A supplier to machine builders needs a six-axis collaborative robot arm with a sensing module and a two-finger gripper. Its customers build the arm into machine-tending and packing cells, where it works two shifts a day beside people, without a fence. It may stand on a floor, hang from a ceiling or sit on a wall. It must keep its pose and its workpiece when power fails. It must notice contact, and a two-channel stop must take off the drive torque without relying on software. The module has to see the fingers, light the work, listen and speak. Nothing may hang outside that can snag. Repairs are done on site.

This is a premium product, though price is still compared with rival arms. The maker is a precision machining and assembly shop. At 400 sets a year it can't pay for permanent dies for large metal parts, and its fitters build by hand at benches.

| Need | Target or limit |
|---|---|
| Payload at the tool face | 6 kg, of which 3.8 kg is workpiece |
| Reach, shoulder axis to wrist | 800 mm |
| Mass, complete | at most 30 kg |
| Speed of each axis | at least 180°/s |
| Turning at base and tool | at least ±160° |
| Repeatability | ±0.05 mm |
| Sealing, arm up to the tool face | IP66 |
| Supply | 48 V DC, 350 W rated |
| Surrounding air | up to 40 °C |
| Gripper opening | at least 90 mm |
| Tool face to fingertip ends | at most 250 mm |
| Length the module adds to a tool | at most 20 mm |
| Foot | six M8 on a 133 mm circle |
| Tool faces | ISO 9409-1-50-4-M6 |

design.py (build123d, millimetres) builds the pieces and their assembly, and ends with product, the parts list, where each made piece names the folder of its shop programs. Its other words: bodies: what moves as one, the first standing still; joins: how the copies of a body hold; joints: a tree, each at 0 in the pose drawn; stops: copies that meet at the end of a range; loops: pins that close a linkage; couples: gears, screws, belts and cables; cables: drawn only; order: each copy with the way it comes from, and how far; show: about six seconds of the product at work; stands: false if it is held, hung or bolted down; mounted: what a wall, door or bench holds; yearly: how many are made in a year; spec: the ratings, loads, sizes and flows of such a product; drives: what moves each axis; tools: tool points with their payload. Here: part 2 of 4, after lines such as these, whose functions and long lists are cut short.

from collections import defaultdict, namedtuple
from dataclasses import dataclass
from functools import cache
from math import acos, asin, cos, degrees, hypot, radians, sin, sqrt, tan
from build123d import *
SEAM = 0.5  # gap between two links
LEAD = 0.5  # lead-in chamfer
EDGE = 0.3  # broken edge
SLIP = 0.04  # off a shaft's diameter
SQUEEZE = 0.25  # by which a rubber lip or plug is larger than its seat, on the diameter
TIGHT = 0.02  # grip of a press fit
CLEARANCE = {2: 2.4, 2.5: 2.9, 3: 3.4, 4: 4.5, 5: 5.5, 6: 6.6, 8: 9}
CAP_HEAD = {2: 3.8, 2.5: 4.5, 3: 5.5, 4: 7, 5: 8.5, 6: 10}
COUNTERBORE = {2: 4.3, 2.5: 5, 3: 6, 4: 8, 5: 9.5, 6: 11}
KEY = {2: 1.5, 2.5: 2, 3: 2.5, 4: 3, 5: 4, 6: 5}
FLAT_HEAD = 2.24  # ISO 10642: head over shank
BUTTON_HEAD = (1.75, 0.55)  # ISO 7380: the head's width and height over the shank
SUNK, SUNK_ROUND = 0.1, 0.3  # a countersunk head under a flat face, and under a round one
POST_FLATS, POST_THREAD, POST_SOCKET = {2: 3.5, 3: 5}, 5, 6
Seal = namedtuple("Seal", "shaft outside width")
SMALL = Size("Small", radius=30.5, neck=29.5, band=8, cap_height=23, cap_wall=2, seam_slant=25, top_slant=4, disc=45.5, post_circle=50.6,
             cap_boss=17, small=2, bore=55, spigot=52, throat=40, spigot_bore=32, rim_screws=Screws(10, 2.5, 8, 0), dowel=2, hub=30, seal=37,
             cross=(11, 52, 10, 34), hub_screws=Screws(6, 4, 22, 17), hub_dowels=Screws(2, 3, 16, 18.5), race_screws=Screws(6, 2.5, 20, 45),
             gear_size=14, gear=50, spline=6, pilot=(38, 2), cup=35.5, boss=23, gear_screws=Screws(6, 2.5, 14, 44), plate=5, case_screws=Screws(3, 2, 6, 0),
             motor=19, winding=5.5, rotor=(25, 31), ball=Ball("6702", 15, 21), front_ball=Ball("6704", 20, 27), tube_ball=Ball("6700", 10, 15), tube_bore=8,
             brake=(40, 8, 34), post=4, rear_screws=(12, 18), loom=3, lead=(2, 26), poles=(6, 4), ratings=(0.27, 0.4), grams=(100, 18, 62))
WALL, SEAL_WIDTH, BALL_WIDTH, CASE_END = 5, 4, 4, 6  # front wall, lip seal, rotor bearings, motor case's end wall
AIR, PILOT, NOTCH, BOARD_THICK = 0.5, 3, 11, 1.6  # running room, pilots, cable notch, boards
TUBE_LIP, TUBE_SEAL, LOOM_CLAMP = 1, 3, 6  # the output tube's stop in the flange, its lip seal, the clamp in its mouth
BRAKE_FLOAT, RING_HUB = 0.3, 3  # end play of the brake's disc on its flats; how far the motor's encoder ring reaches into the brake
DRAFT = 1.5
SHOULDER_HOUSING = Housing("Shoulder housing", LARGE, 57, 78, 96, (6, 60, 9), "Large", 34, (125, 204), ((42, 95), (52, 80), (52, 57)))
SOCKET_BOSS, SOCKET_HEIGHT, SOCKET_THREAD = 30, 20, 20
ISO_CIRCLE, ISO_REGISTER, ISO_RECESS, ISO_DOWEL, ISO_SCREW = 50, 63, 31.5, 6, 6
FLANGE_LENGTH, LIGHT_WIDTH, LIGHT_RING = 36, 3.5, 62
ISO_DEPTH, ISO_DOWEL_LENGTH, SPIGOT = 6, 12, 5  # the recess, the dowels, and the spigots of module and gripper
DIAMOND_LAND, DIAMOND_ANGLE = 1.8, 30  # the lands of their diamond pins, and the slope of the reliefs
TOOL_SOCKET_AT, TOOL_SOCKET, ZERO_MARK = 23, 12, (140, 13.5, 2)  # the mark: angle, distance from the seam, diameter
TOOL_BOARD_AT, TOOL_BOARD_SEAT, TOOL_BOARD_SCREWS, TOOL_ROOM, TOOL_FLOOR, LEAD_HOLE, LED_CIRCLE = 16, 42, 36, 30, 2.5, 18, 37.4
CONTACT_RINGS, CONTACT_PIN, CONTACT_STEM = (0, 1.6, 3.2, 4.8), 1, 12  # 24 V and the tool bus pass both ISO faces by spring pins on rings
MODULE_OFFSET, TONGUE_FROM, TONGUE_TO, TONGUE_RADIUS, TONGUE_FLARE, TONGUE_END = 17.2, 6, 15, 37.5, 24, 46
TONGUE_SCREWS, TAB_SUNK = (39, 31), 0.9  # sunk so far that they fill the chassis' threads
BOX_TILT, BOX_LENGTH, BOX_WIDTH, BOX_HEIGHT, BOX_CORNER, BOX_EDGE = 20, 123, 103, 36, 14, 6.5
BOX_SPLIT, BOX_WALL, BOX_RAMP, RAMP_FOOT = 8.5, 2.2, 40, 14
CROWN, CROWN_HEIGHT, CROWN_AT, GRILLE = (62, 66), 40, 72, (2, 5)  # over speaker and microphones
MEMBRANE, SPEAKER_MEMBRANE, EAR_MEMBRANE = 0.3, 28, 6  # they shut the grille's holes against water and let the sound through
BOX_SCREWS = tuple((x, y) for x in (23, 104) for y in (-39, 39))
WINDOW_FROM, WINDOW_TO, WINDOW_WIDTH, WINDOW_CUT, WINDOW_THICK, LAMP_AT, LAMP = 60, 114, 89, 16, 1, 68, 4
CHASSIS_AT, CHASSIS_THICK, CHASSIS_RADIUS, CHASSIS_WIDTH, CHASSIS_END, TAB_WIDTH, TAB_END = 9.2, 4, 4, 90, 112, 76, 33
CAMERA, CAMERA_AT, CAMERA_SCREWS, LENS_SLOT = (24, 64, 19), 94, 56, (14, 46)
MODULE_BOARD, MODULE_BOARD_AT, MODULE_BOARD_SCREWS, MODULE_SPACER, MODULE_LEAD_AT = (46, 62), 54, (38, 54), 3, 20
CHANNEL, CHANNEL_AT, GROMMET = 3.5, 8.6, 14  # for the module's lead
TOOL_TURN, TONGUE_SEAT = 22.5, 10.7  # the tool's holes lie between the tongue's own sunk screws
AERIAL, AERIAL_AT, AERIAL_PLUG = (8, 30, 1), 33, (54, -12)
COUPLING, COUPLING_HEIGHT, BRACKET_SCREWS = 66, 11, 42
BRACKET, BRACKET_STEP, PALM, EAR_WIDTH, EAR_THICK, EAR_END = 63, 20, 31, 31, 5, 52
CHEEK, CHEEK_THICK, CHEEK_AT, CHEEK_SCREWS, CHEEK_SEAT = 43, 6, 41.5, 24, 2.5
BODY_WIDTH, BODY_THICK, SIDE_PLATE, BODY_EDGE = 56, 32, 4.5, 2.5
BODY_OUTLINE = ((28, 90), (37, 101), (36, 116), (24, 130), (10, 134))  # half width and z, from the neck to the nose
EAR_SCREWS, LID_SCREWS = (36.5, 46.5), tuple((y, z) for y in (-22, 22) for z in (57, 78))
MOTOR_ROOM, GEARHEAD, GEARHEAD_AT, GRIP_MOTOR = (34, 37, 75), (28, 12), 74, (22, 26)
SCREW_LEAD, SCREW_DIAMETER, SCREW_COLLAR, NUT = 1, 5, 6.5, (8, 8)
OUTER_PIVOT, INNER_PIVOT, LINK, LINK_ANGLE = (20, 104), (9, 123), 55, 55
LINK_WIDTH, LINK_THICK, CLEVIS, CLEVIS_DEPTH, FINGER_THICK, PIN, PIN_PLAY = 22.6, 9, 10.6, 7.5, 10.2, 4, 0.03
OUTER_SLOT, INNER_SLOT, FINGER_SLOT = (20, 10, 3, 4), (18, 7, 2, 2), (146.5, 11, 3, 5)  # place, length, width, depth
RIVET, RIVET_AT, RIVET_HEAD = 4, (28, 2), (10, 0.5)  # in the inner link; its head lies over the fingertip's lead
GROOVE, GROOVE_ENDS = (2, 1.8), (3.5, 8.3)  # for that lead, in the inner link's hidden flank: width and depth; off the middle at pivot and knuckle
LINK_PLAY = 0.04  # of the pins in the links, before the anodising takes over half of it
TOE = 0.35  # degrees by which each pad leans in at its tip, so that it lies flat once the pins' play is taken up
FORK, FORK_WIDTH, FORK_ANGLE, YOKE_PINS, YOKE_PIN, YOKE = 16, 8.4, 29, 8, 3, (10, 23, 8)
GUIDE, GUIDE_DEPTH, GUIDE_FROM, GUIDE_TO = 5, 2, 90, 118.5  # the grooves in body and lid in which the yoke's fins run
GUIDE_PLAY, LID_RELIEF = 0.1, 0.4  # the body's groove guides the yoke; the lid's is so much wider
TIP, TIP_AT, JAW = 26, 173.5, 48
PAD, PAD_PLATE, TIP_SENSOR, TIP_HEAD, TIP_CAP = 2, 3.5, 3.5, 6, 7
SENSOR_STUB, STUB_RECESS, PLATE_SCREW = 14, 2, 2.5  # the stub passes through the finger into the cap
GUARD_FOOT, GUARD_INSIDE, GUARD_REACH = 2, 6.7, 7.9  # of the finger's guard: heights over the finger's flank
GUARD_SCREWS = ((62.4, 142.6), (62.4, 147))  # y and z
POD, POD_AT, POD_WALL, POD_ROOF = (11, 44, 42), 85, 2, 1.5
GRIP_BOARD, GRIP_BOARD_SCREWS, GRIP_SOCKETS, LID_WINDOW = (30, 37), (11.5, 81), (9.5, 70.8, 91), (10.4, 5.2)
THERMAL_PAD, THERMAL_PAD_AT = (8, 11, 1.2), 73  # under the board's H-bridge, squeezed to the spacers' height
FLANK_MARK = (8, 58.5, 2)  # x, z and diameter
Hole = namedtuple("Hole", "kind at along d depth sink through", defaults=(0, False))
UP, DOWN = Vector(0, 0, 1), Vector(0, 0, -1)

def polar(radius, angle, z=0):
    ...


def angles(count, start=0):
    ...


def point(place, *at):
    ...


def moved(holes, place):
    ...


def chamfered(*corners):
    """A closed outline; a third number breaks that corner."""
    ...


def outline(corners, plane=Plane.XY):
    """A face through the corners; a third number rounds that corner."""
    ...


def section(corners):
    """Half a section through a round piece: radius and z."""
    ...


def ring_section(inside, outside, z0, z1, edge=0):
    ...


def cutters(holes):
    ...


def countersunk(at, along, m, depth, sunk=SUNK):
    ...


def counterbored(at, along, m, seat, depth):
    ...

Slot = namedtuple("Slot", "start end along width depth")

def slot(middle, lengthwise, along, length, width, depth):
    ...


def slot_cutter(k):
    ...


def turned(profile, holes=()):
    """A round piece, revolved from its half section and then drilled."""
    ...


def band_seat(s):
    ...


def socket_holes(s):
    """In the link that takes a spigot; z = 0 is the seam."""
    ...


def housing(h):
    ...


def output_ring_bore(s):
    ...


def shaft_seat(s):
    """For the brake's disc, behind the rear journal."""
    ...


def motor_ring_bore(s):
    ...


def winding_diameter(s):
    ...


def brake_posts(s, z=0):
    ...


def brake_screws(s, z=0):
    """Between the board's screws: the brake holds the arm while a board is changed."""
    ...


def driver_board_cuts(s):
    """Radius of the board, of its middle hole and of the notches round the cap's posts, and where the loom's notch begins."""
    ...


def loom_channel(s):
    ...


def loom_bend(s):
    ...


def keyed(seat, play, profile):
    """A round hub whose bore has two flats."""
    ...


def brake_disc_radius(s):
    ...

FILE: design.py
@cache
def brake(s):
    """Pressure plate, and behind the disc's slot the armature and the coil."""
    out, length, bore, slot = s.brake[0] / 2, s.brake[1], shaft_seat(s) / 2 + 3, brake_disc_radius(s) + AIR
    return turned(chamfered((out, 0), (out, length, LEAD), (bore, length), (bore, 3.2), (slot, 3.2), (slot, 1.3), (bore, 1.3), (bore, 0)),
                  [Hole("plain", at, UP, CLEARANCE[s.small], length, through=True) for at in [*brake_posts(s), *brake_screws(s)]])


@cache
def brake_disc(s):
    """It slides on the shaft's flats, so that the armature pushes it onto the pressure plate."""
    bore, start, end = shaft_seat(s) / 2, AIR + BRAKE_FLOAT, s.brake[1] - RING_HUB - BRAKE_FLOAT
    hub, out = bore + 2.5, brake_disc_radius(s)
    return keyed(shaft_seat(s), SLIP, chamfered((hub, start), (hub, 1.5), (out, 1.5), (out, 3), (hub, 3), (hub, end), (bore, end), (bore, start, EDGE)))


def encoder_radius(s):
    return shaft_seat(s) / 2 + 6


@cache
def motor_encoder(s):
    """z = 0 is the brake's rear face, as for the output ring. Both are a light press against a shoulder, and come off with a puller."""
    bore, shaft = motor_ring_bore(s) / 2, shaft_seat(s) / 2
    return turned([(bore, -RING_HUB), (shaft + 2.5, -RING_HUB), (shaft + 2.5, 0.4), (encoder_radius(s), 0.4), (encoder_radius(s), 2.4), (shaft + 0.8, 2.4),
                   (shaft + 0.8, -AIR), (bore, -AIR)])


@cache
def output_encoder(s):
    return turned(ring_section(output_ring_bore(s), shaft_seat(s) + 0.6, 0.4, 2.4))


READER_ANGLE = 30


@cache
def encoder_reader(s):
    """Hangs under the board, across both rings."""
    first = max(output_ring_bore(s) / 2, driver_board_cuts(s)[1])
    with BuildPart() as piece:
        with Locations((first, 0, 0)):
            Box(encoder_radius(s) - first, 5, s.post - 3, align=(Align.MIN, Align.CENTER, Align.MAX))
    return piece.part


def output_seal(s):
    return Seal(s.hub, s.seal, SEAL_WIDTH)


def shaft_seal(s):
    return Seal(s.front_ball.bore, s.front_ball.outside, SEAL_WIDTH)


def tube_seal(s):
    return Seal(s.tube_ball.bore, s.tube_ball.outside, TUBE_SEAL)


@cache
def lip_seal(seal):
    """Its open side, at +z, faces the grease."""
    out, lip, width = (seal.outside + SQUEEZE) / 2, seal.shaft / 2 - SQUEEZE, seal.width
    wall = 0.3 * width
    return turned(chamfered((out, 0), (out, width, EDGE), (out - wall, width), (out - wall, wall), (lip + wall + 0.4, wall), (lip + wall, width - AIR),
                            (lip + 0.4, width - AIR), (lip, width - wall), (lip + 0.6, 0)))


@cache
def loom_clamp(bore, loom):
    """A slit rubber bush, which the output tube's mouth shuts on the loom."""
    return turned(ring_section(loom, bore + SQUEEZE, 0, LOOM_CLAMP, LEAD))


@cache
def cable_tie(s):
    """Round the loom, which lies along x, and through two slots of the board."""
    middle, r = BOARD_THICK + driver_sockets(s)[0][0].height / 2, s.loom / 2
    with BuildPart() as piece:
        with BuildSketch(Plane.YZ):
            for half, bottom, mode in ((r + TIE_THICK, -TIE_THICK, Mode.ADD), (r, 0, Mode.SUBTRACT)):
                add(outline([(-half, bottom), (half, bottom), (half, middle + half, half - 0.1), (-half, middle + half, half - 0.1)]), mode=mode)
            with Locations((-r - TIE_THICK / 2, middle)):
                Rectangle(3, 3, align=(Align.MAX, Align.CENTER))
        extrude(amount=TIE_WIDTH / 2, both=True)
    return piece.part


# ================================================================ standard parts
@cache
def cap_screw(m, length):
    """ISO 4762"""
    with BuildPart() as piece:
        revolve(section(chamfered((0, -length), (m / 2, -length, 0.12 * m), (m / 2, 0), (CAP_HEAD[m] / 2, 0), (CAP_HEAD[m] / 2, m, 0.08 * m), (0, m))), Axis.Z)
        with BuildSketch(Plane.XY.offset(m)):
            RegularPolygon(KEY[m] / 2, 6, major_radius=False)
        extrude(amount=-0.55 * m, mode=Mode.SUBTRACT)
    return piece.part


@cache
def flat_screw(m, length):
    """ISO 10642"""
    head = FLAT_HEAD * m / 2
    with BuildPart() as piece:
        revolve(section(chamfered((0, -length), (m / 2, -length, 0.1 * m), (m / 2, m / 2 - head), (head, 0), (0, 0))), Axis.Z)
        with BuildSketch():
            RegularPolygon(m / 3, 6, major_radius=False)
        extrude(amount=-0.44 * m, mode=Mode.SUBTRACT)
    return piece.part


@cache
def button_screw(m, length):
    """ISO 7380"""
    rim, top = BUTTON_HEAD[0] * m / 2, BUTTON_HEAD[1] * m
    with BuildPart() as piece:
        with BuildSketch(Plane.XZ):
            with BuildLine():
                Polyline((0.35 * m, top), (0, top), (0, -length), (0.4 * m, -length), (m / 2, 0.1 * m - length), (m / 2, 0), (rim, 0), (rim, 0.08 * m))
                RadiusArc((rim, 0.08 * m), (0.35 * m, top), -m)
            make_face()
        revolve()
        with BuildSketch(Plane.XY.offset(top)):
            RegularPolygon(m / 3, 6, major_radius=False)
        extrude(amount=-0.35 * m, mode=Mode.SUBTRACT)
    return piece.part


@cache
def tapping_screw(d, length):
    return turned(chamfered((0, -length), (0.1 * d, -length), (d / 2, 0.8 * d - length), (d / 2, 0), (0.95 * d, 0), (0.95 * d, 0.8 * d, 0.3 * d), (0, 0.8 * d)))


@cache
def dowel(d, length):
    """ISO 2338"""
    return turned(chamfered((0, 0), (d / 2, 0, 0.1 * d), (d / 2, length, 0.1 * d), (0, length)))


@cache
def make_diamond_pin():
    """The round half is pressed in. The half under z = 0 bears on two lands at +x and -x, so it clocks and leaves the centring to the spigot."""
    r, head, half = ISO_DOWEL / 2, (ISO_DOWEL - TIGHT) / 2, ISO_DOWEL_LENGTH / 2
    rise = tan(radians(DIAMOND_ANGLE))
    tip = sqrt(head**2 - (DIAMOND_LAND / 2) ** 2) + DIAMOND_LAND / 2 / rise
    with BuildPart() as piece:
        revolve(section(chamfered((0, -half), (head, -half, 0.6), (head, 0), (r, 0), (r, half, 0.6), (0, half))), Axis.Z)
        with BuildSketch():
            Circle(2 * r)
            Polygon((tip, 0), (0, tip * rise), (-tip, 0), (0, -tip * rise), align=None, mode=Mode.SUBTRACT)
        extrude(amount=-half, mode=Mode.SUBTRACT)
    return piece.part


@cache
def hex_post(m, height):
    """A spacer with a stud below z = 0 and a tapped hole above."""
    with BuildPart() as piece:
        with BuildSketch():
            RegularPolygon(POST_FLATS[m] / 2, 6, major_radius=False)
        extrude(amount=height)
        Cylinder(m / 2, POST_THREAD, align=(Align.CENTER, Align.CENTER, Align.MAX))
        with Locations((0, 0, height)):
            Cylinder(m / 2, POST_SOCKET, align=(Align.CENTER, Align.CENTER, Align.MAX), mode=Mode.SUBTRACT)
    return piece.part


def spacer_hole(m):
    return m + 1.2


@cache
def spacer(m, height):
    """A broaching spacer: its knurled collar is pressed into the board."""
    bore, collar, out, top = m / 2 + 0.1, (spacer_hole(m) + TIGHT) / 2, m / 2 + 1.25, height + BOARD_THICK - 0.2
    return turned([(bore, 0), (out, 0), (out, height), (collar, height), (collar, top), (bore, top)])


@cache
def make_base_socket():
    """M20 panel socket for the robot cable."""
    r = SOCKET_THREAD / 2
    return turned(chamfered((0, -12), (r, -12, 1), (r, 0), (r + 2, 0), (r + 2, 4, LEAD), (r + 0.5, 4), (r + 0.5, 16, LEAD), (r - 2, 16), (r - 2, 8), (0, 8)))


@cache
def make_tool_socket():
    """M12 socket, 12 poles, under its dust cap."""
    r = TOOL_SOCKET / 2
    return turned(chamfered((0, -9), (r, -9, LEAD), (r, 0), (r + 0.8, 0), (r + 0.8, 2), (r - 1, 2), (r - 1, 6), (r + 0.3, 6), (r + 0.3, 13.5, 0.8), (0, 13.5)))


# ================================================================ tool flange; z = 0 is the seam of J6, the tool face lies at -z
def iso_screws(z, turn=0):
    return [polar(ISO_CIRCLE / 2, a, z) for a in angles(4, 45 + turn)]


LIGHT_FROM = -SMALL.band - LIGHT_WIDTH


def tool_flange_profile():
    s, face = SMALL, -FLANGE_LENGTH
    floor, out = face + ISO_DEPTH, (ISO_REGISTER - SLIP) / 2
    return chamfered((out, face, LEAD), (out, LIGHT_FROM, EDGE), (band_seat(s), LIGHT_FROM), (band_seat(s), -SEAM), (s.spigot / 2, -SEAM, LEAD),
                     (s.spigot / 2, -s.band),
                     (TOOL_BOARD_SEAT / 2, -s.band), (TOOL_BOARD_SEAT / 2, -TOOL_BOARD_AT), (TOOL_ROOM / 2, -TOOL_BOARD_AT), (TOOL_ROOM / 2, floor + TOOL_FLOOR),
                     (LEAD_HOLE / 2, floor + TOOL_FLOOR), (LEAD_HOLE / 2, floor), (ISO_RECESS / 2, floor), (ISO_RECESS / 2, face, LEAD))


def tool_board_screws(z=0):
    return [polar(TOOL_BOARD_SCREWS / 2, a, z) for a in (90, 270)]


def light_angles():
    return angles(6, 30 + 15)


def light_hole(angle):
    """Slants from the light ring down to its LED."""
    ring, led = polar(band_seat(SMALL), angle, LIGHT_FROM + LIGHT_WIDTH / 2), polar(LED_CIRCLE / 2, angle, BOARD_THICK + 0.7 - TOOL_BOARD_AT)
    along = (led - ring).normalized()
    return Hole("plain", ring - along * 0.3, along, 2.5, 10.2, through=True)


def tool_flange_holes():
    face, out = -FLANGE_LENGTH, ISO_REGISTER / 2
    return [*socket_holes(SMALL),
            *(Hole("tapped", at, UP, ISO_SCREW, 11) for at in iso_screws(face)),
            Hole("reamed", polar(ISO_CIRCLE / 2, 270, face), UP, ISO_DOWEL, 7),
            *(Hole("tapped", at, DOWN, 2, 5.5) for at in tool_board_screws(-TOOL_BOARD_AT)),
            *(light_hole(a) for a in light_angles()),
            Hole("plain", polar(out, ZERO_MARK[0], -ZERO_MARK[1]), polar(-1, ZERO_MARK[0]), ZERO_MARK[2], 1),
            Hole("flat", Vector(out, 0, -TOOL_SOCKET_AT), Vector(-1, 0, 0), TOOL_SOCKET + 2, 1),
            Hole("tapped", Vector(out - 1, 0, -TOOL_SOCKET_AT), Vector(-1, 0, 0), TOOL_SOCKET, out - TOOL_ROOM / 2 + 0.5, through=True)]


@cache
def make_tool_flange():
    return turned(tool_flange_profile(), tool_flange_holes())


@cache
def make_contact_plate():
    """Its rings lie flush in the floor of the flange's recess, at z = 0."""
    r, rim = (LEAD_HOLE - SLIP) / 2, LEAD_HOLE / 2 + 1.5
    return turned(chamfered((0, 0), (r, 0, EDGE), (r, TOOL_FLOOR), (rim, TOOL_FLOOR), (rim, TOOL_FLOOR + 1, EDGE), (0, TOOL_FLOOR + 1)))


def with_spring_pins(profile):
    """A contact block whose pins, pushed in as they sit, reach the floor of an ISO recess."""
    with BuildPart() as piece:
        revolve(section(profile), Axis.Z)
        with Locations(*(polar(r, a, -ISO_DEPTH) for r, a in zip(CONTACT_RINGS, angles(4)))):
            Cylinder(CONTACT_PIN / 2, 1, align=(Align.CENTER, Align.CENTER, Align.MIN))
    return piece.part


def light_ring_profile():
    return ring_section(2 * band_seat(SMALL) + 0.1, LIGHT_RING, 0, LIGHT_WIDTH, EDGE)


@cache
def make_light_ring():
    return turned(light_ring_profile())


TOOL_BOARD = TOOL_BOARD_SEAT - 0.6


@cache
def make_tool_board():
    with BuildPart() as piece:
        with BuildSketch():
            Circle(TOOL_BOARD / 2)
            with Locations(*tool_board_screws()):
                Circle(1.1, mode=Mode.SUBTRACT)
        extrude(amount=BOARD_THICK)
    return piece.part


# ================================================================ sensor module
BOX = Pos(-TONGUE_END, 0, TONGUE_TO) * Rot(0, 180 + BOX_TILT, 0)  # the box's frame in the tongue's
TONGUE_FLOOR = MODULE_OFFSET - ISO_DEPTH


def tongue_screws(z):
    return [Vector(-TONGUE_SCREWS[0], side * TONGUE_SCREWS[1], z) for side in (-1, 1)]


def iso_dowel(z, turn=0):
    return polar(ISO_CIRCLE / 2, 90 + turn, z)


def tongue_holes():
    thick = TONGUE_TO - TONGUE_FROM
    return [*(h for at in iso_screws(MODULE_OFFSET) for h in counterbored(at, DOWN, ISO_SCREW, MODULE_OFFSET - TONGUE_SEAT, MODULE_OFFSET)),
            Hole("reamed", iso_dowel(0), UP, ISO_DOWEL - TIGHT, ISO_DOWEL_LENGTH / 2 + 0.5),
            *(Hole("tapped", at, DOWN, ISO_SCREW, MODULE_OFFSET, through=True) for at in iso_screws(MODULE_OFFSET, TOOL_TURN)),
            Hole("reamed", iso_dowel(MODULE_OFFSET, TOOL_TURN), DOWN, ISO_DOWEL, 7),
            *(countersunk(at, DOWN, 4, thick, TAB_SUNK) for at in tongue_screws(TONGUE_TO)),
            Hole("plain", Vector(-TONGUE_END, 0, CHANNEL_AT), Vector(1, 0, 0), CHANNEL, TONGUE_END - LEAD_HOLE / 2 + 1, through=True)]


@cache
def tongue_blank():
    half = BOX_WIDTH / 2 - 0.5
    touch = degrees(acos(-TONGUE_FLARE / hypot(TONGUE_FLARE, half)) - acos(TONGUE_RADIUS / hypot(TONGUE_FLARE, half)))
    x, y, _ = polar(TONGUE_RADIUS, touch)
    with BuildPart() as piece:
        with BuildSketch(Plane.XY.offset(TONGUE_FROM)):
            add(outline([(x, y), (-TONGUE_FLARE, half, 25), (-TONGUE_END, half, 2), (-TONGUE_END, -half, 2), (-TONGUE_FLARE, -half, 25), (x, -y)]))
            Circle(TONGUE_RADIUS)
        extrude(amount=TONGUE_TO - TONGUE_FROM)
        revolve(section(chamfered((0, -SPIGOT), ((ISO_RECESS - SLIP) / 2, -SPIGOT, LEAD), ((ISO_RECESS - SLIP) / 2, 0), (ISO_REGISTER / 2, 0),
                                  (ISO_REGISTER / 2, MODULE_OFFSET), (0, MODULE_OFFSET))), Axis.Z)
        revolve(section([(0, -SPIGOT), (LEAD_HOLE / 2, -SPIGOT), (LEAD_HOLE / 2, TONGUE_FLOOR), (ISO_RECESS / 2, TONGUE_FLOOR),
                         (ISO_RECESS / 2, MODULE_OFFSET - LEAD), (ISO_RECESS / 2 + LEAD, MODULE_OFFSET), (0, MODULE_OFFSET)]), Axis.Z, mode=Mode.SUBTRACT)
    return piece.part


@cache
def make_module_tongue():
    with BuildPart() as piece:
        add(tongue_blank())
        add(cutters(tongue_holes()), mode=Mode.SUBTRACT)
    return piece.part


@cache
def make_contact_insert():
    """Spring pins toward the arm, rings toward the tool, and the module's lead at its side."""
    r, rim = (LEAD_HOLE - SLIP) / 2, LEAD_HOLE / 2 + 1.5
    return with_spring_pins(chamfered((0, -SPIGOT - 0.5), (rim, -SPIGOT - 0.5), (rim, -SPIGOT), (r, -SPIGOT), (r, TONGUE_FLOOR, EDGE), (0, TONGUE_FLOOR)))


BOX_REAR = -BOX_SPLIT * tan(radians(BOX_TILT))
RAMP = Plane((BOX_REAR, 0, RAMP_FOOT), z_dir=(sin(radians(BOX_RAMP)), 0, -cos(radians(BOX_RAMP))))


def box_half(side, wall=0):
    """The tray (side -1) or the cover (side 1) as a solid, or with a wall the room inside it."""
    past, half, depth = (1 if wall else 0), BOX_WIDTH / 2 - wall, (BOX_HEIGHT - BOX_SPLIT if side > 0 else BOX_SPLIT) - wall
    plan = [(-30, -half), (BOX_LENGTH - wall, -half, BOX_CORNER - wall), (BOX_LENGTH - wall, half, BOX_CORNER - wall), (-30, half)]
    if side < 0:
        rear = [Plane((0, 0, 0), z_dir=(cos(radians(BOX_TILT)), 0, sin(radians(BOX_TILT))))]
    else:
        rear = [Plane((BOX_REAR, 0, BOX_SPLIT), z_dir=(1, 0, -0.05)), RAMP]
    with BuildPart() as body:
        extrude(outline(plan, Plane.XY.offset(BOX_SPLIT - side * past)), side * (depth + past), dir=UP, taper=DRAFT)
        far = body.faces().sort_by(Axis.Z)[-1 if side > 0 else 0]
        fillet([e for e in far.edges() if e.center().X > -25], BOX_EDGE - wall)
        for plane in rear:
            split(bisect_by=plane.offset(wall))
        if side > 0:
            with BuildSketch(Plane.XY.offset(BOX_HEIGHT - wall - 1)):
                with Locations((CROWN_AT, 0)):
                    RectangleRounded(CROWN[0] - 2 * wall, CROWN[1] - 2 * wall, 14 - wall)
            extrude(amount=CROWN_HEIGHT - BOX_HEIGHT + 1, taper=40)
    return body.part


def pillar(x, y, z0, z1, r0, r1):
    return Solid.revolve(section([(0, z0), (r0, z0), (r1, z1), (0, z1)]), 360, Axis.Z).moved(Pos(x, y))


def window_outline(grow=0):
    x0, x1, half, cut = WINDOW_FROM - grow, WINDOW_TO + grow, WINDOW_WIDTH / 2 + grow, WINDOW_CUT
    return [(x0, cut - half, 4), (x0 + cut, -half, 6), (x1, -half, 7), (x1, half, 7), (x0 + cut, half, 6), (x0, half - cut, 4)]


CHASSIS_TOP = CHASSIS_AT + CHASSIS_THICK
SHELL_SCREW, SHELL_SCREW_SEAT = (2.9, 13), CHASSIS_TOP + 3


def tray_bosses():
    return [pillar(x, y, 0.5, CHASSIS_AT, 3.1, 2.9).cut(pillar(x, y, BOX_WALL + 0.2, CHASSIS_AT + 1, 1.05, 1.15)) for x, y in BOX_SCREWS]


def tray_recesses():
    """The window's bed, and the openings for camera and lamp."""
    bed = Solid.extrude(outline(window_outline(0.15), Plane.XY.offset(-1)), UP * (WINDOW_THICK + 1))
    lens = Solid.extrude(Pos(CAMERA_AT, 0, -1) * outline([(x * LENS_SLOT[0] / 2, y * LENS_SLOT[1] / 2, 4) for x, y in ((-1, -1), (1, -1), (1, 1), (-1, 1))]),
                         UP * (BOX_WALL + 1.5))
    return [bed, lens, pillar(LAMP_AT, 0, -1, BOX_WALL + 0.5, LAMP / 2 + 0.05, LAMP / 2 + 0.05)]


def lead_notch():
    """In the tray's rear wall, for the lead from the tongue."""
    return Solid.extrude(outline([(-2.5, BOX_WALL + 0.3), (2.5, BOX_WALL + 0.3), (3, BOX_SPLIT + 1), (-3, BOX_SPLIT + 1)], Plane.YZ.offset(BOX_REAR - 2)),
                         (8.5, 0, 0))


@cache
def make_module_tray():
    with BuildPart() as piece:
        add(box_half(-1))
        add(box_half(-1, BOX_WALL), mode=Mode.SUBTRACT)
        add(tray_bosses())
        add(tray_recesses(), mode=Mode.SUBTRACT)
        add(lead_notch(), mode=Mode.SUBTRACT)
    return piece.part


def cover_bosses():
    """Each reaches just into the roof above it."""
    return [pillar(x, y, CHASSIS_TOP, BOX_HEIGHT - BOX_WALL / 2, 4.4, 4.7).split(RAMP.offset(BOX_WALL / 2)) for x, y in BOX_SCREWS]


def cover_wells():
    """For the shell screws, which come from the top and leave the window alone."""
    well = section([(0, CHASSIS_TOP - 0.5), (1.6, CHASSIS_TOP - 0.5), (1.6, SHELL_SCREW_SEAT), (3, SHELL_SCREW_SEAT), (3.25, BOX_HEIGHT + 1), (0, BOX_HEIGHT + 1)])
    return [Solid.revolve(well, 360, Axis.Z).moved(Pos(x, y)) for x, y in BOX_SCREWS]


def grille():
    hole, step = GRILLE
    spots = [Vector(), *(polar(step, a) for a in angles(6)), *(polar(2 * step, a) for a in angles(12)),
             *(at - Vector(CROWN_AT, 0) for at in microphone_places())]
    return [pillar(CROWN_AT + p.X, p.Y, CROWN_HEIGHT - BOX_WALL - 0.5, CROWN_HEIGHT + 1, hole / 2, hole / 2 + 0.1) for p in spots]


def tab_notch():
    half = TAB_WIDTH / 2 + 0.4
    return Solid.extrude(outline([(-half - 0.2, BOX_SPLIT - 1), (half + 0.2, BOX_SPLIT - 1), (half, CHASSIS_TOP + 0.3), (-half, CHASSIS_TOP + 0.3)],
                                 Plane.YZ.offset(BOX_REAR - 2)), (6, 0, 0))


@cache
def make_module_cover():
    with BuildPart() as piece:
        add(box_half(1))
        add(box_half(1, BOX_WALL), mode=Mode.SUBTRACT)
        add(cover_bosses())
        add([*cover_wells(), *grille(), tab_notch()], mode=Mode.SUBTRACT)
    return piece.part


@cache
def make_module_window():
    with BuildPart() as piece:
        with BuildSketch():
            add(outline(window_outline()))
            with Locations((LAMP_AT, 0)):
                Circle(LAMP / 2 + 0.1, mode=Mode.SUBTRACT)
        extrude(amount=WINDOW_THICK)
    return piece.part


def chassis_bend():
    """x at which the chassis begins to bend down onto the tongue, and the flat length of its tab."""
    a, thick = radians(BOX_TILT), TONGUE_TO - TONGUE_FROM
    beyond = (CHASSIS_AT - thick * cos(a)) / sin(a)
    tangent = CHASSIS_RADIUS * tan(a / 2)
    return -thick * sin(a) + beyond * cos(a) + tangent, TONGUE_END - TAB_END + beyond - tangent


def module_board_screws(z=0):
    return [Vector(MODULE_BOARD_AT + x * MODULE_BOARD_SCREWS[0] / 2, y * MODULE_BOARD_SCREWS[1] / 2, z) for x in (-1, 1) for y in (-1, 1)]


def camera_screws(z):
    return [Vector(CAMERA_AT, side * CAMERA_SCREWS / 2, z) for side in (-1, 1)]


def chassis_plan():
    start, tab, half = chassis_bend()[0], TAB_WIDTH / 2, CHASSIS_WIDTH / 2
    return [(start, -tab), (start + 6, -tab), (start + 14, -half), (CHASSIS_END, -half, 6), (CHASSIS_END, half, 6), (start + 14, half), (start + 6, tab),
            (start, tab)]


def chassis_holes():
    plain = [*(Vector(x, y, CHASSIS_TOP) for x, y in BOX_SCREWS), *camera_screws(CHASSIS_TOP)]
    return [*(Hole("plain", at, DOWN, CLEARANCE[3], CHASSIS_THICK, through=True) for at in plain),
            *(Hole("tapped", at, DOWN, 2, CHASSIS_THICK, through=True) for at in module_board_screws(CHASSIS_TOP)),
            *moved([Hole("tapped", at, DOWN, 4, CHASSIS_THICK, through=True) for at in tongue_screws(TONGUE_FROM)], BOX.inverse())]


@cache
def chassis_plate():
    with BuildPart() as piece:
        with BuildSketch(Plane.XY.offset(CHASSIS_AT)):
            add(outline(chassis_plan()))
            with Locations((CAMERA_AT, 0)):
                RectangleRounded(*LENS_SLOT, 4, mode=Mode.SUBTRACT)
            with Locations((MODULE_LEAD_AT, 0)):
                Circle(GROMMET / 2, mode=Mode.SUBTRACT)
        extrude(amount=CHASSIS_THICK)
    return piece.part


@cache
def make_module_chassis():
    start, tab = chassis_bend()
    edge = outline([(-TAB_WIDTH / 2, CHASSIS_AT), (TAB_WIDTH / 2, CHASSIS_AT), (TAB_WIDTH / 2, CHASSIS_TOP), (-TAB_WIDTH / 2, CHASSIS_TOP)],
                   Plane.YZ.offset(start))
    hinge = Axis((start, 0, CHASSIS_AT - CHASSIS_RADIUS), (0, -1, 0))
    with BuildPart() as piece:
        add(chassis_plate())
        revolve(edge, hinge, BOX_TILT)
        extrude(edge.rotate(hinge, BOX_TILT), tab, dir=(-cos(radians(BOX_TILT)), 0, -sin(radians(BOX_TILT))))
        add(cutters(chassis_holes()), mode=Mode.SUBTRACT)
    return piece.part


@cache
def make_grommet():
    r, top = GROMMET / 2, CHASSIS_THICK
    return turned(chamfered((r + 1.5, -1, EDGE), (r + 1.5, 0), (r, 0), (r, top), (r + 1.5, top), (r + 1.5, top + 1, EDGE), (r - 2, top + 1, 0.8),
                            (r - 2, -1, 0.8)))


def plain_board(size, screws, hole):
    with BuildPart() as piece:
        with BuildSketch():
            RectangleRounded(*size, 2)
            with Locations(*screws):
                Circle(hole / 2, mode=Mode.SUBTRACT)
        extrude(amount=BOARD_THICK)
    return piece.part


@cache
def make_module_board():
    return plain_board(MODULE_BOARD, [at - Vector(MODULE_BOARD_AT, 0) for at in module_board_screws()], spacer_hole(2))


def camera_threads():
    return [Hole("tapped", at - Vector(CAMERA_AT, 0), UP, 3, 5.5, through=True) for at in camera_screws(0)]


@cache
def make_camera():
    with BuildPart() as piece:
        with BuildSketch():
            RectangleRounded(*CAMERA[:2], 4)
        extrude(amount=CAMERA[2])
        with Locations((0, -16), (0, 0), (0, 16)):
            Cylinder(5, 8, align=(Align.CENTER, Align.CENTER, Align.MAX))
        add(cutters(camera_threads()), mode=Mode.SUBTRACT)
    return piece.part


SOUND_FACE = CROWN_HEIGHT - BOX_WALL - MEMBRANE


@cache
def membrane(d):
    return turned([(0, 0), (d / 2, 0), (d / 2, MEMBRANE), (0, MEMBRANE)])


@cache
def make_speaker():  # z = 0 is its front
    return turned([(0, -5), (7, -5), (7, -3), (13, -1.5), (13, 0), (12, 0), (4, -1.5), (0, -1.5)])


@cache
def make_microphone():
    return turned(chamfered((0, -2.2), (2, -2.2, EDGE), (2, 0), (0, 0)))


@cache
def make_aerial():  # z = 0 is its sticky face
    with BuildPart() as piece:
        Box(*AERIAL, align=(Align.CENTER, Align.CENTER, Align.MAX))
    return piece.part


@cache
def make_work_light():
    return turned(chamfered((0, 0), (LAMP / 2, 0, LEAD), (LAMP / 2, BOX_WALL), (LAMP / 2 + 1, BOX_WALL), (LAMP / 2 + 1, 6), (0, 6)))


# ================================================================ gripper
LINK_REACH = (LINK * sin(radians(LINK_ANGLE)), LINK * cos(radians(LINK_ANGLE)))
OUTER_KNUCKLE = (OUTER_PIVOT[0] + LINK_REACH[0], OUTER_PIVOT[1] + LINK_REACH[1])
INNER_KNUCKLE = (INNER_PIVOT[0] + LINK_REACH[0], INNER_PIVOT[1] + LINK_REACH[1])
FORK_REACH = OUTER_PIVOT[0] - YOKE_PINS
YOKE_AT = OUTER_PIVOT[1] + FORK_REACH * tan(radians(FORK_ANGLE))
INSIDE = BODY_THICK / 2 - SIDE_PLATE
COUPLING_SEAT = 7.2  # the grip of its button head screws


def yoke_travel(jaw):
    """How far the yoke stands from its drawn place when each jaw is so far from the middle."""
    swing = degrees(asin((LINK_REACH[0] + jaw - JAW) / LINK)) - LINK_ANGLE
    return OUTER_PIVOT[1] + FORK_REACH * tan(radians(FORK_ANGLE + swing)) - YOKE_AT


def bracket_screws(z):
    return [Vector(0, side * BRACKET_SCREWS / 2, z) for side in (-1, 1)]


def coupling_profile():
    spigot = (ISO_RECESS - SLIP) / 2
    return chamfered((spigot, -SPIGOT, LEAD), (spigot, 0), (COUPLING / 2, 0, LEAD), (COUPLING / 2, COUPLING_HEIGHT, 1), (LEAD_HOLE / 2, COUPLING_HEIGHT, LEAD),
                     (LEAD_HOLE / 2, -SPIGOT, LEAD))


def coupling_holes():
    top = COUPLING_HEIGHT
    return [*(h for at in iso_screws(top, TOOL_TURN) for h in counterbored(at, DOWN, ISO_SCREW, top - COUPLING_SEAT, top)),
            Hole("reamed", iso_dowel(0, TOOL_TURN), UP, ISO_DOWEL - TIGHT, ISO_DOWEL_LENGTH / 2 + 0.5),
            *(Hole("tapped", at.rotate(Axis.Z, 90), DOWN, 5, top, through=True) for at in bracket_screws(top))]


@cache
def make_gripper_coupling():
    return turned(coupling_profile(), coupling_holes())


def sides(y):
    """For both flanks: a point's y, and the way in."""
    return [(side * y, Vector(0, -side, 0)) for side in (-1, 1)]


BRACKET_SEAT, BRACKET_SPIGOT, PALM_HOLE = COUPLING_HEIGHT + 6, 3, 10


def bracket_holes():
    ear = BODY_WIDTH / 2 + EAR_THICK
    return [*(h for at in bracket_screws(PALM) for h in counterbored(at.rotate(Axis.Z, 90), DOWN, 5, PALM - BRACKET_SEAT, PALM - COUPLING_HEIGHT)),
            Hole("plain", Vector(0, 0, PALM), DOWN, CONTACT_STEM + 0.5, PALM - COUPLING_HEIGHT + BRACKET_SPIGOT, through=True),
            *(countersunk(Vector(0, y, z), inward, 4, EAR_THICK) for y, inward in sides(ear) for z in EAR_SCREWS),
            *(Hole("tapped", Vector(x * CHEEK_SCREWS / 2, y, CHEEK_AT), inward, 3, EAR_THICK, through=True) for y, inward in sides(ear) for x in (-1, 1))]

@cache
def bracket_blank():
    ear, gap = BODY_WIDTH / 2 + EAR_THICK, BODY_WIDTH + 0.1
    with BuildPart() as piece:
        with BuildSketch(Plane.XY.offset(COUPLING_HEIGHT - BRACKET_SPIGOT)):
            Circle((LEAD_HOLE - SLIP) / 2)
        extrude(amount=BRACKET_SPIGOT)
        chamfer(piece.edges().sort_by(Axis.Z)[0], LEAD)
        with BuildSketch(Plane.XY.offset(COUPLING_HEIGHT)):
            Circle(BRACKET / 2)
        extrude(amount=BRACKET_STEP - COUPLING_HEIGHT)
        with BuildSketch(Plane.XY.offset(BRACKET_STEP)) as waist:
            Circle(BRACKET / 2)
            Rectangle(EAR_WIDTH, 2 * ear)
            fillet([v for v in waist.vertices() if abs(v.Y) < ear - 1 and abs(abs(v.X) - EAR_WIDTH / 2) < 0.01], 5.5)
        extrude(amount=PALM - BRACKET_STEP)
        with BuildSketch(Plane.XY.offset(PALM)):
            Rectangle(EAR_WIDTH, 2 * ear)
            Rectangle(EAR_WIDTH, gap, mode=Mode.SUBTRACT)
        extrude(amount=EAR_END - PALM)
    return piece.part


@cache
def make_gripper_bracket():
    with BuildPart() as piece:
        add(bracket_blank())
        add(cutters(bracket_holes()), mode=Mode.SUBTRACT)
    return piece.part


@cache
def make_screw_plug():
    """Flush over each of the two screws by which the whole gripper comes off."""
    r = (COUNTERBORE[5] + SQUEEZE) / 2
    return turned(chamfered((0, -1), (r - 1, -1), (r - 1, -4), (r, -4, EDGE), (r, 0), (0, 0)))


def cheek_profile():
    return chamfered((0, 0), (CHEEK / 2, 0, EDGE), (CHEEK / 2, CHEEK_THICK, 1), (0, CHEEK_THICK))


def cheek_holes():
    return [h for x in (-1, 1) for h in counterbored(Vector(x * CHEEK_SCREWS / 2, 0, CHEEK_THICK), DOWN, 3, CHEEK_THICK - CHEEK_SEAT, CHEEK_THICK)]


@cache
def make_gripper_cheek():
    return turned(cheek_profile(), cheek_holes())


def mirrored(half):
    """A whole outline from its half at +y."""
    return [*half, *((-c[0], *c[1:]) for c in half[::-1])]


def side_plate(x, way):
    """The body's outline as a plate from x outward, with its bevel."""
    with BuildPart() as plate:
        extrude(outline(mirrored([(BODY_WIDTH / 2, PALM), *((*c, 12) for c in BODY_OUTLINE)]), Plane.YZ.offset(x)), SIDE_PLATE, dir=(way, 0, 0))
        chamfer([e for e in plate.faces().sort_by(Axis.X)[-1 if way > 0 else 0].edges() if e.center().Z > PALM + 1], BODY_EDGE)
    return plate.part


def pivots():
    return [(side * y, z) for y, z in (OUTER_PIVOT, INNER_PIVOT) for side in (-1, 1)]


PIVOT_DEPTH = 2.8


def body_room():
    """From the motor's bay past the gearhead's seat to the open mouth."""
    width, start, end = MOTOR_ROOM
    neck, seat = GRIP_MOTOR[0] / 2 + 0.5, GEARHEAD[0] / 2 + 0.1
    first, last = GEARHEAD_AT - 0.1, GEARHEAD_AT + GEARHEAD[1] + 0.1
    return mirrored([(width / 2, start, 3.5), (width / 2, end - 2.5, 3.5), (neck, end - 2.5), (neck, first), (seat, first, 2.55), (seat, last, 2.55),
                     (neck - 1, last), (neck - 1, last + 2),
                     (27, 97, 4), (45, 103), (45, 140)])


def guide_groove(side):
    """In the body's floor (side -1) or the lid's inside (side 1)."""
    return slot((side * INSIDE, 0, (GUIDE_FROM + GUIDE_TO) / 2), UP, (side, 0, 0), GUIDE_TO - GUIDE_FROM, GUIDE + LID_RELIEF * (side > 0), GUIDE_DEPTH)


def body_holes():
    return [*(Hole("tapped", Vector(INSIDE, y, z), Vector(-1, 0, 0), 3, 7) for y, z in LID_SCREWS),
            *(Hole("flat", Vector(-INSIDE, y, z), Vector(-1, 0, 0), PIN + PIN_PLAY, PIVOT_DEPTH) for y, z in pivots()),
            *(Hole("tapped", Vector(0, y, z), inward, 4, 8) for y, inward in sides(BODY_WIDTH / 2) for z in EAR_SCREWS),
            *(Hole("plain", Vector(FLANK_MARK[0], y, FLANK_MARK[1]), inward, FLANK_MARK[2], 1) for y, inward in sides(BODY_WIDTH / 2)),
            Hole("reamed", Vector(0, 0, PALM), UP, PALM_HOLE, MOTOR_ROOM[1] - PALM + 0.5, through=True)]


@cache
def body_blank():
    with BuildPart() as piece:
        extrude(outline(mirrored([(BODY_WIDTH / 2, PALM), *((*c, 12) for c in BODY_OUTLINE)]), Plane.YZ.offset(-INSIDE)), 2 * INSIDE, dir=(1, 0, 0))
        extrude(outline(body_room(), Plane.YZ.offset(-INSIDE)), 2 * INSIDE, dir=(1, 0, 0), mode=Mode.SUBTRACT)
        add(side_plate(-INSIDE, -1))
    return piece.part


@cache
def make_gripper_body():
    with BuildPart() as piece:
        add(body_blank())
        add([slot_cutter(guide_groove(-1)), *cutters(body_holes())], mode=Mode.SUBTRACT)
    return piece.part


@cache
def make_contact_stem():
    """It reaches from the gripper's body through bracket and coupling to the module's rings."""
    r, stub, tip = CONTACT_STEM / 2, (PALM_HOLE - SLIP) / 2, 0.5 - ISO_DEPTH
    return with_spring_pins(chamfered((0, tip), (r, tip, LEAD), (r, PALM), (stub, PALM), (stub, MOTOR_ROOM[1], EDGE), (0, MOTOR_ROOM[1])))


def pod_screws(x):
    return [Vector(x, side * (POD[1] / 2 - 3.2), POD_AT) for side in (-1, 1)]


def grip_board_screws(x):
    return [Vector(x, side * GRIP_BOARD_SCREWS[0], GRIP_BOARD_SCREWS[1]) for side in (-1, 1)]


def lid_windows():
    """y and z of the four sockets that reach through the lid."""
    return [(side * GRIP_SOCKETS[0], z) for z in GRIP_SOCKETS[1:] for side in (1, -1)]


def lid_holes():
    out, inward = BODY_THICK / 2, Vector(-1, 0, 0)
    return [*(countersunk(Vector(out, y, z), inward, 3, SIDE_PLATE) for y, z in LID_SCREWS),
            *(Hole("flat", Vector(INSIDE, y, z), -inward, PIN + PIN_PLAY, PIVOT_DEPTH) for y, z in pivots()),
            *(Hole("tapped", at, inward, 2, SIDE_PLATE, through=True) for at in [*pod_screws(out), *grip_board_screws(out)])]


@cache
def lid_blank():
    with BuildPart() as piece:
        add(side_plate(INSIDE, 1))
        with BuildSketch(Plane.YZ.offset(INSIDE)):
            with Locations(*lid_windows()):
                RectangleRounded(*LID_WINDOW, 2.1)
        extrude(amount=SIDE_PLATE, mode=Mode.SUBTRACT)
    return piece.part


@cache
def make_gripper_lid():
    with BuildPart() as piece:
        add(lid_blank())
        add([slot_cutter(guide_groove(1)), *cutters(lid_holes())], mode=Mode.SUBTRACT)
    return piece.part


POD_PLUG, POD_PLUG_AT = 5, POD_AT + POD[2] / 2 - 9


def pod_holes():
    top = BODY_THICK / 2 + POD[0]
    return [*(h for at in pod_screws(top) for h in counterbored(at, Vector(-1, 0, 0), 2, POD[0] - 8, POD[0])),
            Hole("plain", Vector(BODY_THICK / 2 + 5, -POD[1] / 2, POD_PLUG_AT), Vector(0, 1, 0), POD_PLUG, (POD[1] - GRIP_BOARD[0]) / 2, through=True)]


@cache
def pod_blank():
    height, width, length = POD
    with BuildPart() as piece:
        with BuildSketch(Plane.YZ.offset(BODY_THICK / 2)):
            with Locations((0, POD_AT)):
                RectangleRounded(width, length, 3)
        extrude(amount=height)
        with BuildSketch(Plane.YZ.offset(BODY_THICK / 2)):
            with Locations((0, POD_AT)):
                RectangleRounded(GRIP_BOARD[0] + 1.5, length - 2 * POD_WALL, 2.6)
        extrude(amount=height - POD_ROOF, mode=Mode.SUBTRACT)
    return piece.part


@cache
def make_gripper_pod():
    """The cover over the gripper's board."""
    with BuildPart() as piece:
        add(pod_blank())
        add(cutters(pod_holes()), mode=Mode.SUBTRACT)
    return piece.part


@cache
def make_pod_plug():
    r = (POD_PLUG + SQUEEZE) / 2
    return turned(chamfered((0, -POD_WALL), (r, -POD_WALL, EDGE), (r, 0), (4, 0), (4, 2, 0.8), (0, 2)))


@cache
def make_gripper_board():
    return plain_board(GRIP_BOARD, [(at.Y, at.Z - POD_AT) for at in grip_board_screws(0)], 2.2)


@cache
def make_board_spacer():
    return turned(ring_section(2.2, 4, 0, 1))


@cache
def make_thermal_pad():
    with BuildPart() as piece:
        Box(*THERMAL_PAD, align=(Align.CENTER, Align.CENTER, Align.MIN))
    return piece.part


# A link lies along its own y from its pivot, with its pins along z.
def link_holes(forked):
    flank, inward = Vector(LINK_THICK / 2, *RIVET_AT), Vector(-1, 0, 0)
    rivet = [] if forked else [Hole("flat", flank, inward, *RIVET_HEAD), Hole("plain", flank, inward, RIVET, LINK_THICK, through=True)]
    return [*(Hole("reamed", Vector(0, y, LINK_WIDTH / 2), DOWN, PIN + LINK_PLAY, LINK_WIDTH, through=True) for y in (0, LINK)), *rivet]


def groove_place(y, sunk=0):
    return Vector(LINK_THICK / 2 - sunk, y, GROOVE_ENDS[0] + (GROOVE_ENDS[1] - GROOVE_ENDS[0]) * y / LINK)


def link_slots(forked):
    if forked:
        return [slot((LINK_THICK / 2, OUTER_SLOT[0], 0), UP, (-1, 0, 0), *OUTER_SLOT[1:])]
    return [*(slot((LINK_THICK / 4, INNER_SLOT[0], side * LINK_WIDTH / 2), (0, 1, 0), DOWN * side, *INNER_SLOT[1:]) for side in (-1, 1)),
            Slot(groove_place(-LINK_THICK / 2), groove_place(LINK + LINK_THICK / 2), Vector(-1, 0, 0), *GROOVE)]


FORK_TURN = 180 - FORK_ANGLE + LINK_ANGLE  # from the link's own x
LYING = Plane.YZ.location * Rot(0, 0, -LINK_ANGLE)  # a link's frame at its pivot


@cache
def link_plan(forked):
    with BuildSketch() as plan:
        with Locations((0, LINK / 2)):
            SlotCenterToCenter(LINK, LINK_THICK, rotation=90)
        if forked:
            with Locations(Rot(0, 0, FORK_TURN)):
                Rectangle(FORK, FORK_WIDTH, align=(Align.MIN, Align.CENTER))
            fillet([v for v in plan.vertices() if abs(v.X + LINK_THICK / 2) < 0.01 and 1 < v.Y < 15], 3.1)
            with Locations(Rot(0, 0, FORK_TURN)):
                with Locations((FORK_REACH + 4.5, 0)):
                    SlotCenterToCenter(10, YOKE_PIN + LINK_PLAY, mode=Mode.SUBTRACT)
    return plan.sketch


def clevis_cuts(forked):
    """Rectangles in the link's plan, cut to the clevis' width."""
    cuts = [outline([(-10, LINK - CLEVIS_DEPTH), (10, LINK - CLEVIS_DEPTH), (10, LINK + 10), (-10, LINK + 10)])]
    if forked:
        cuts.append(Rot(0, 0, FORK_TURN) * outline([(LINK_THICK / 2, -12), (FORK + 5, -12), (FORK + 5, 12), (LINK_THICK / 2, 12)]))
    return cuts


def link(forked):
    with BuildPart() as piece:
        extrude(link_plan(forked), LINK_WIDTH / 2, dir=UP, both=True)
        for cut in clevis_cuts(forked):
            extrude(cut, CLEVIS / 2, dir=UP, both=True, mode=Mode.SUBTRACT)
        add([*cutters(link_holes(forked)), *map(slot_cutter, link_slots(forked))], mode=Mode.SUBTRACT)
    return piece.part


@cache
def make_outer_link():
    return link(True)


@cache
def make_inner_link():
    return link(False)


@cache
def make_link_rivet():
    (head, thick), shank = RIVET_HEAD, (RIVET + 0.08) / 2
    return turned(chamfered((0, -LINK_THICK), (shank, -LINK_THICK, EDGE), (shank, -thick), (head / 2 - 0.1, -thick), (head / 2 - 0.1, 0), (0, 0)))


HEAD_FROM = JAW + PAD + PAD_PLATE + TIP_SENSOR
TOED = Pos(0, JAW, TIP_AT) * Rot(TOE, 0, 0) * Pos(0, -JAW, -TIP_AT)  # the finger's frame in the gripper's
FINGER_KNUCKLES = [tuple(point(TOED.inverse(), 0, *at))[1:] for at in (OUTER_KNUCKLE, INNER_KNUCKLE)]


def finger_slots():
    return [slot((0, FINGER_KNUCKLES[0][0] + LINK_THICK / 2, FINGER_SLOT[0]), UP, (0, -1, 0), *FINGER_SLOT[1:])]


def finger_holes():
    return [*(Hole("reamed", Vector(FINGER_THICK / 2, y, z), Vector(-1, 0, 0), PIN - TIGHT, FINGER_THICK, through=True)
              for y, z in FINGER_KNUCKLES),
            Hole("reamed", Vector(0, HEAD_FROM, TIP_AT), Vector(0, 1, 0), SENSOR_STUB, TIP_HEAD, through=True),
            *(Hole("tapped", Vector(FINGER_THICK / 2, y, z), Vector(-1, 0, 0), 2, 5) for y, z in GUARD_SCREWS)]


@cache
def finger_blank():
    r, ((y1, z1), (y2, z2)), back = LINK_THICK / 2, FINGER_KNUCKLES, HEAD_FROM + TIP_HEAD
    with BuildPart() as piece:
        with BuildSketch(Plane.YZ):
            add(outline([(y1 - r, z1), (y1 + r, z1), (y1 + r, z2 - 6, 8), (back, z2 + r + 0.5), (back, TIP_AT - 10), (HEAD_FROM, TIP_AT - 10),
                         (HEAD_FROM, z2 + r, 2.1), (y2, z2 + r),
                         (y2, z2 - r), (y1 - r, z2 - r, 2.1)]))
            with Locations(*FINGER_KNUCKLES):
                Circle(r)
        extrude(amount=FINGER_THICK / 2, both=True)
        with BuildSketch(Plane.XZ.offset(-back)) as head:
            with Locations((0, TIP_AT)):
                Circle(TIP / 2)
                Rectangle(FINGER_THICK, TIP_AT - z2 - r - 0.5, align=(Align.CENTER, Align.MAX))
            fillet([v for v in head.vertices() if abs(v.X) < TIP / 4 and v.Y > TIP_AT - TIP / 2], 2.1)
        extrude(amount=TIP_HEAD)
    return piece.part


@cache
def make_finger():
    with BuildPart() as piece:
        add(finger_blank())
        add([*cutters(finger_holes()), *map(slot_cutter, finger_slots())], mode=Mode.SUBTRACT)
    return piece.part


def guard_holes():
    """For its screws, and round the fingertip, which it must not touch."""
    return [*(Hole("plain", Vector(FINGER_THICK / 2 + GUARD_FOOT, y, z), Vector(-1, 0, 0), CLEARANCE[2], GUARD_FOOT, through=True) for y, z in GUARD_SCREWS),
            Hole("plain", Vector(0, 52, TIP_AT), Vector(0, 1, 0), TIP + 1, 16, through=True)]


@cache
def make_finger_guard():
    """It covers the sensor's lead between fingertip and inner link, and stands clear of both links through the whole stroke."""
    flank = FINGER_THICK / 2
    block = [(60, 140.5), (66.6, 140.5, 1), (66.6, 166.5, 1), (52.8, 166.5, 1), (52.8, 152)]
    lead_room = [(50, 139), (60.4, 139), (60.4, 151), (64.8, 151, 1), (64.8, 168), (54, 168), (54, 159.6), (50, 159.6)]
    head_room = [(50, 139), (64.8, 139), (64.8, 149.5, 1), (50, 149.5)]
    with BuildPart() as piece:
        extrude(outline(block, Plane.YZ.offset(flank)), GUARD_REACH, dir=(1, 0, 0))
        extrude(outline(lead_room, Plane.YZ.offset(flank)), GUARD_INSIDE, dir=(1, 0, 0), mode=Mode.SUBTRACT)
        extrude(outline(head_room, Plane.YZ.offset(flank + GUARD_FOOT)), GUARD_REACH, dir=(1, 0, 0), mode=Mode.SUBTRACT)
        chamfer(piece.faces().sort_by(Axis.X)[-1].edges(), EDGE)
        add(cutters(guard_holes()), mode=Mode.SUBTRACT)
    return piece.part


# The fingertip's pieces have z = 0 at the pad's face, and z runs outward.
def tip_cap_profile():
    start, head = HEAD_FROM + TIP_HEAD - JAW, FLAT_HEAD * 6 / 2 + SUNK
    end, bore = start + TIP_CAP, CLEARANCE[6] / 2
    return chamfered((TIP / 2, start, EDGE), (TIP / 2, start + 1.5), (TIP / 2 - 2.5, end), (head, end), (bore, end - head + bore), (bore, start))


def tip_cap_holes():
    return [Hole("flat", UP * (HEAD_FROM + TIP_HEAD - JAW), UP, SENSOR_STUB + 0.5, STUB_RECESS)]


@cache
def make_tip_cap():
    return turned(tip_cap_profile(), tip_cap_holes())


def pad_plate_profile():
    head, bore = FLAT_HEAD * PLATE_SCREW / 2 + SUNK, CLEARANCE[PLATE_SCREW] / 2
    return chamfered((TIP / 2, PAD, EDGE), (TIP / 2, PAD + PAD_PLATE, EDGE), (bore, PAD + PAD_PLATE), (bore, PAD + head - bore), (head, PAD))


@cache
def make_pad_plate():
    return turned(pad_plate_profile())


PAD_HOLE = 8


@cache
def make_pad():
    return turned(ring_section(PAD_HOLE, TIP - 0.6, 0, PAD))


def sensor_threads():
    front, back = PAD + PAD_PLATE, HEAD_FROM + TIP_HEAD + STUB_RECESS - JAW - AIR
    return [Hole("tapped", Vector(0, 0, front), UP, PLATE_SCREW, 3.2, through=True), Hole("tapped", Vector(0, 0, back), DOWN, 6, 7.3, through=True)]


@cache
def make_tip_sensor():
    front, face, back = PAD + PAD_PLATE, HEAD_FROM - JAW, HEAD_FROM + TIP_HEAD + STUB_RECESS - JAW - AIR
    stub = (SENSOR_STUB - SLIP) / 2
    return turned(chamfered((0, front), (TIP / 2 - 1, front), (TIP / 2 - 1, face), (stub, face), (stub, back, EDGE), (0, back)), sensor_threads())


def yoke_holes():
    return [Hole("tapped", Vector(0, 0, YOKE[2] / 2), DOWN, NUT[0], YOKE[2], through=True),
            *(Hole("reamed", Vector(YOKE[0] / 2, side * YOKE_PINS, 0), Vector(-1, 0, 0), YOKE_PIN - TIGHT, YOKE[0], through=True) for side in (-1, 1))]


@cache
def yoke_blank():
    with BuildPart() as piece:
        with BuildSketch() as plan:
            RectangleRounded(*YOKE[:2], 1)
            RectangleRounded(2 * (INSIDE + GUIDE_DEPTH - 0.2), GUIDE - GUIDE_PLAY, 0.5)
            fillet([v for v in plan.vertices() if abs(abs(v.X) - YOKE[0] / 2) < 0.01 and abs(v.Y) < GUIDE], 1.6)
        extrude(amount=YOKE[2] / 2, both=True)
    return piece.part


@cache
def make_yoke():
    with BuildPart() as piece:
        add(yoke_blank())
        add(cutters(yoke_holes()), mode=Mode.SUBTRACT)
    return piece.part


@cache
def make_gripper_motor():
    with BuildPart() as piece:
        with BuildSketch(Plane.YZ):
            with Locations((0, GEARHEAD_AT + GEARHEAD[1] / 2)):
                RectangleRounded(*GEARHEAD, 2.8)
        extrude(amount=INSIDE - 0.1, both=True)
        with Locations((0, 0, GEARHEAD_AT)):
            Cylinder(GRIP_MOTOR[0] / 2, GRIP_MOTOR[1], align=(Align.CENTER, Align.CENTER, Align.MAX))
        with Locations((0, 0, GEARHEAD_AT + 2)):
            Cylinder(SCREW_DIAMETER / 2 + 0.03, GEARHEAD[1], align=(Align.CENTER, Align.CENTER, Align.MIN), mode=Mode.SUBTRACT)
    return piece.part


@cache
def make_lead_screw():
    """Its collar passes through the yoke's thread, and stops the nut when the jaws are 100 apart."""
    r, collar, start, stop = SCREW_DIAMETER / 2, SCREW_COLLAR / 2, GEARHEAD_AT + 2.1, YOKE_AT + NUT[1] / 2 + yoke_travel(50)
    return turned([(0, start), (r, start), (r, stop), (collar, stop), (collar, stop + 1.5), (0, stop + 1.5)])


@cache
def make_lead_nut():
    r, half, bore = NUT[0] / 2, NUT[1] / 2, SCREW_DIAMETER / 2 + 0.03
    return turned(chamfered((r + 1, -half - 1), (r + 1, -half), (r, -half), (r, half, EDGE), (bore, half), (bore, -half - 1)))


# ================================================================ sockets on the boards, each drawn with its keyed plug in it
# A lying one has its origin at its mouth and its body toward +y; a standing one at the middle of its foot.
Socket = namedtuple("Socket", "poles pitch height standing", defaults=(False,))
BEND_RADIUS, THIN_LEAD, TOOL_LEAD, WIRE = 3.2, 1.2, 2, 0.7  # in diameters; thin and flat leads; leads beyond the flange; single wires
TIE_WIDTH, TIE_THICK, TIE_ROOM = 2.5, 0.8, 4
LEAD_SIDE, LOOM_ANGLE, BRAKE_ANGLE, TOOL_LOOM_ANGLE = 3.7, -30, -28, 195
SMALL_SOCKET, SIGNAL_SOCKET, MOTOR_SOCKET, FEED_SOCKET = (Socket(poles, 1, 4.3, True) for poles in (2, 4, 6, 7))
SUPPLY_SOCKET = Socket(4, 1.5, 2.6)


def socket_size(k):
    """Width and depth."""
    margin, depth = {1: (3, 2.9 if k.standing else 5), 1.5: (6, 6.6), 2: (6.6, 8.2)}[k.pitch]
    return (k.poles - 1) * k.pitch + margin, depth


@cache
def board_socket(k):
    width, depth = socket_size(k)
    with BuildPart() as piece:
        with Locations((0, 0 if k.standing else depth / 2)):
            Box(width, depth, k.height, align=(Align.CENTER, Align.CENTER, Align.MIN))
        with Locations((width / 2 - 1, (depth / 2 if k.standing else 0.3), k.height)):
            Box(0.8, 1.6, 2, mode=Mode.SUBTRACT)
    return piece.part


def heading(at, angle):
    """A lying socket on a board's top, which a lead enters at this angle."""
    return Pos(at + UP * BOARD_THICK) * Rot(0, 0, angle - 90)


def underneath(x, y, angle=90):
    return Pos(x, y) * Rot(0, 0, angle - 90) * Rot(0, 180, 0)


def lead_foot(s, motor):
    """Where the motor's or the brake's lead rises, beside the loom."""
    d, radius = (s.lead[0], winding_diameter(s) / 2) if motor else (THIN_LEAD, s.brake[0] / 2)
    return Vector(-LEAD_SIDE if motor else LEAD_SIDE, max(sqrt((radius + d / 2) ** 2 - LEAD_SIDE**2), s.brake[0] / 2 + d / 2))


def driver_sockets(s):
    """For the loom through the tube, the loom into the branch, the motor and the brake, which stands clear of the plugs' ways in."""
    loom, motor_angle = Socket(s.poles[0], 2, s.loom + 0.6), 252 if s is SMALL else 244
    aside = (socket_size(loom)[0] / 2 + 3 - LEAD_SIDE) / cos(radians(BRAKE_ANGLE))
    return [(loom, heading(polar(loom_bend(s) + TIE_ROOM, LOOM_ANGLE), LOOM_ANGLE)), (loom, heading(Vector(0, loom_channel(s) - loom_bend(s)), 270)),
            (Socket(s.poles[1], 2, s.lead[0] + 0.6), heading(lead_foot(s, True) + polar(s.lead[1], motor_angle), motor_angle)),
            (Socket(2, 1, 2.9), heading(lead_foot(s, False) + polar(aside, BRAKE_ANGLE), BRAKE_ANGLE))]


def tool_sockets():
    """For the loom, the contact plate, and the two plugs of the socket on the flange's side, which pass its thread."""
    return [(Socket(4, 2, SMALL.loom + 0.6), heading(polar(loom_bend(SMALL), TOOL_LOOM_ANGLE), TOOL_LOOM_ANGLE)), (SUPPLY_SOCKET, underneath(-5.5, 0, 180)),
            *((Socket(6, 1, 2.9), underneath(3.5, side * 6.6, 0)) for side in (1, -1))]


def microphone_places():
    return [Vector(CROWN_AT + x * 19, y * 21) for x in (-1, 1) for y in (-1, 1)]


def module_sockets():
    """For the supply, the camera, the speaker, the lamp and the four microphones; all lie open when the cover is lifted."""
    top = [Pos(x, y, BOARD_THICK) for x, y in ((17, 9), (CROWN_AT - MODULE_BOARD_AT, 0), (-17, 13), (-1, -24), (-1, 24), (17, -17), (17, 17))]
    return [(SUPPLY_SOCKET, heading(Vector(-21, 0), 0)), (SIGNAL_SOCKET, top[0]), *((SMALL_SOCKET, at) for at in top[1:])]


def gripper_sockets():
    """For the supply, the motor with its encoder, and the two fingertips. Only the fingertips' plugs are alike, and they have one pin-out."""
    return [(k, underneath(y, z - POD_AT)) for k, (y, z) in zip((FEED_SOCKET, MOTOR_SOCKET, SIGNAL_SOCKET, SIGNAL_SOCKET), lid_windows())]


# ================================================================ the made pieces that come in sizes
def make_shoulder_housing():
    return housing(SHOULDER_HOUSING)
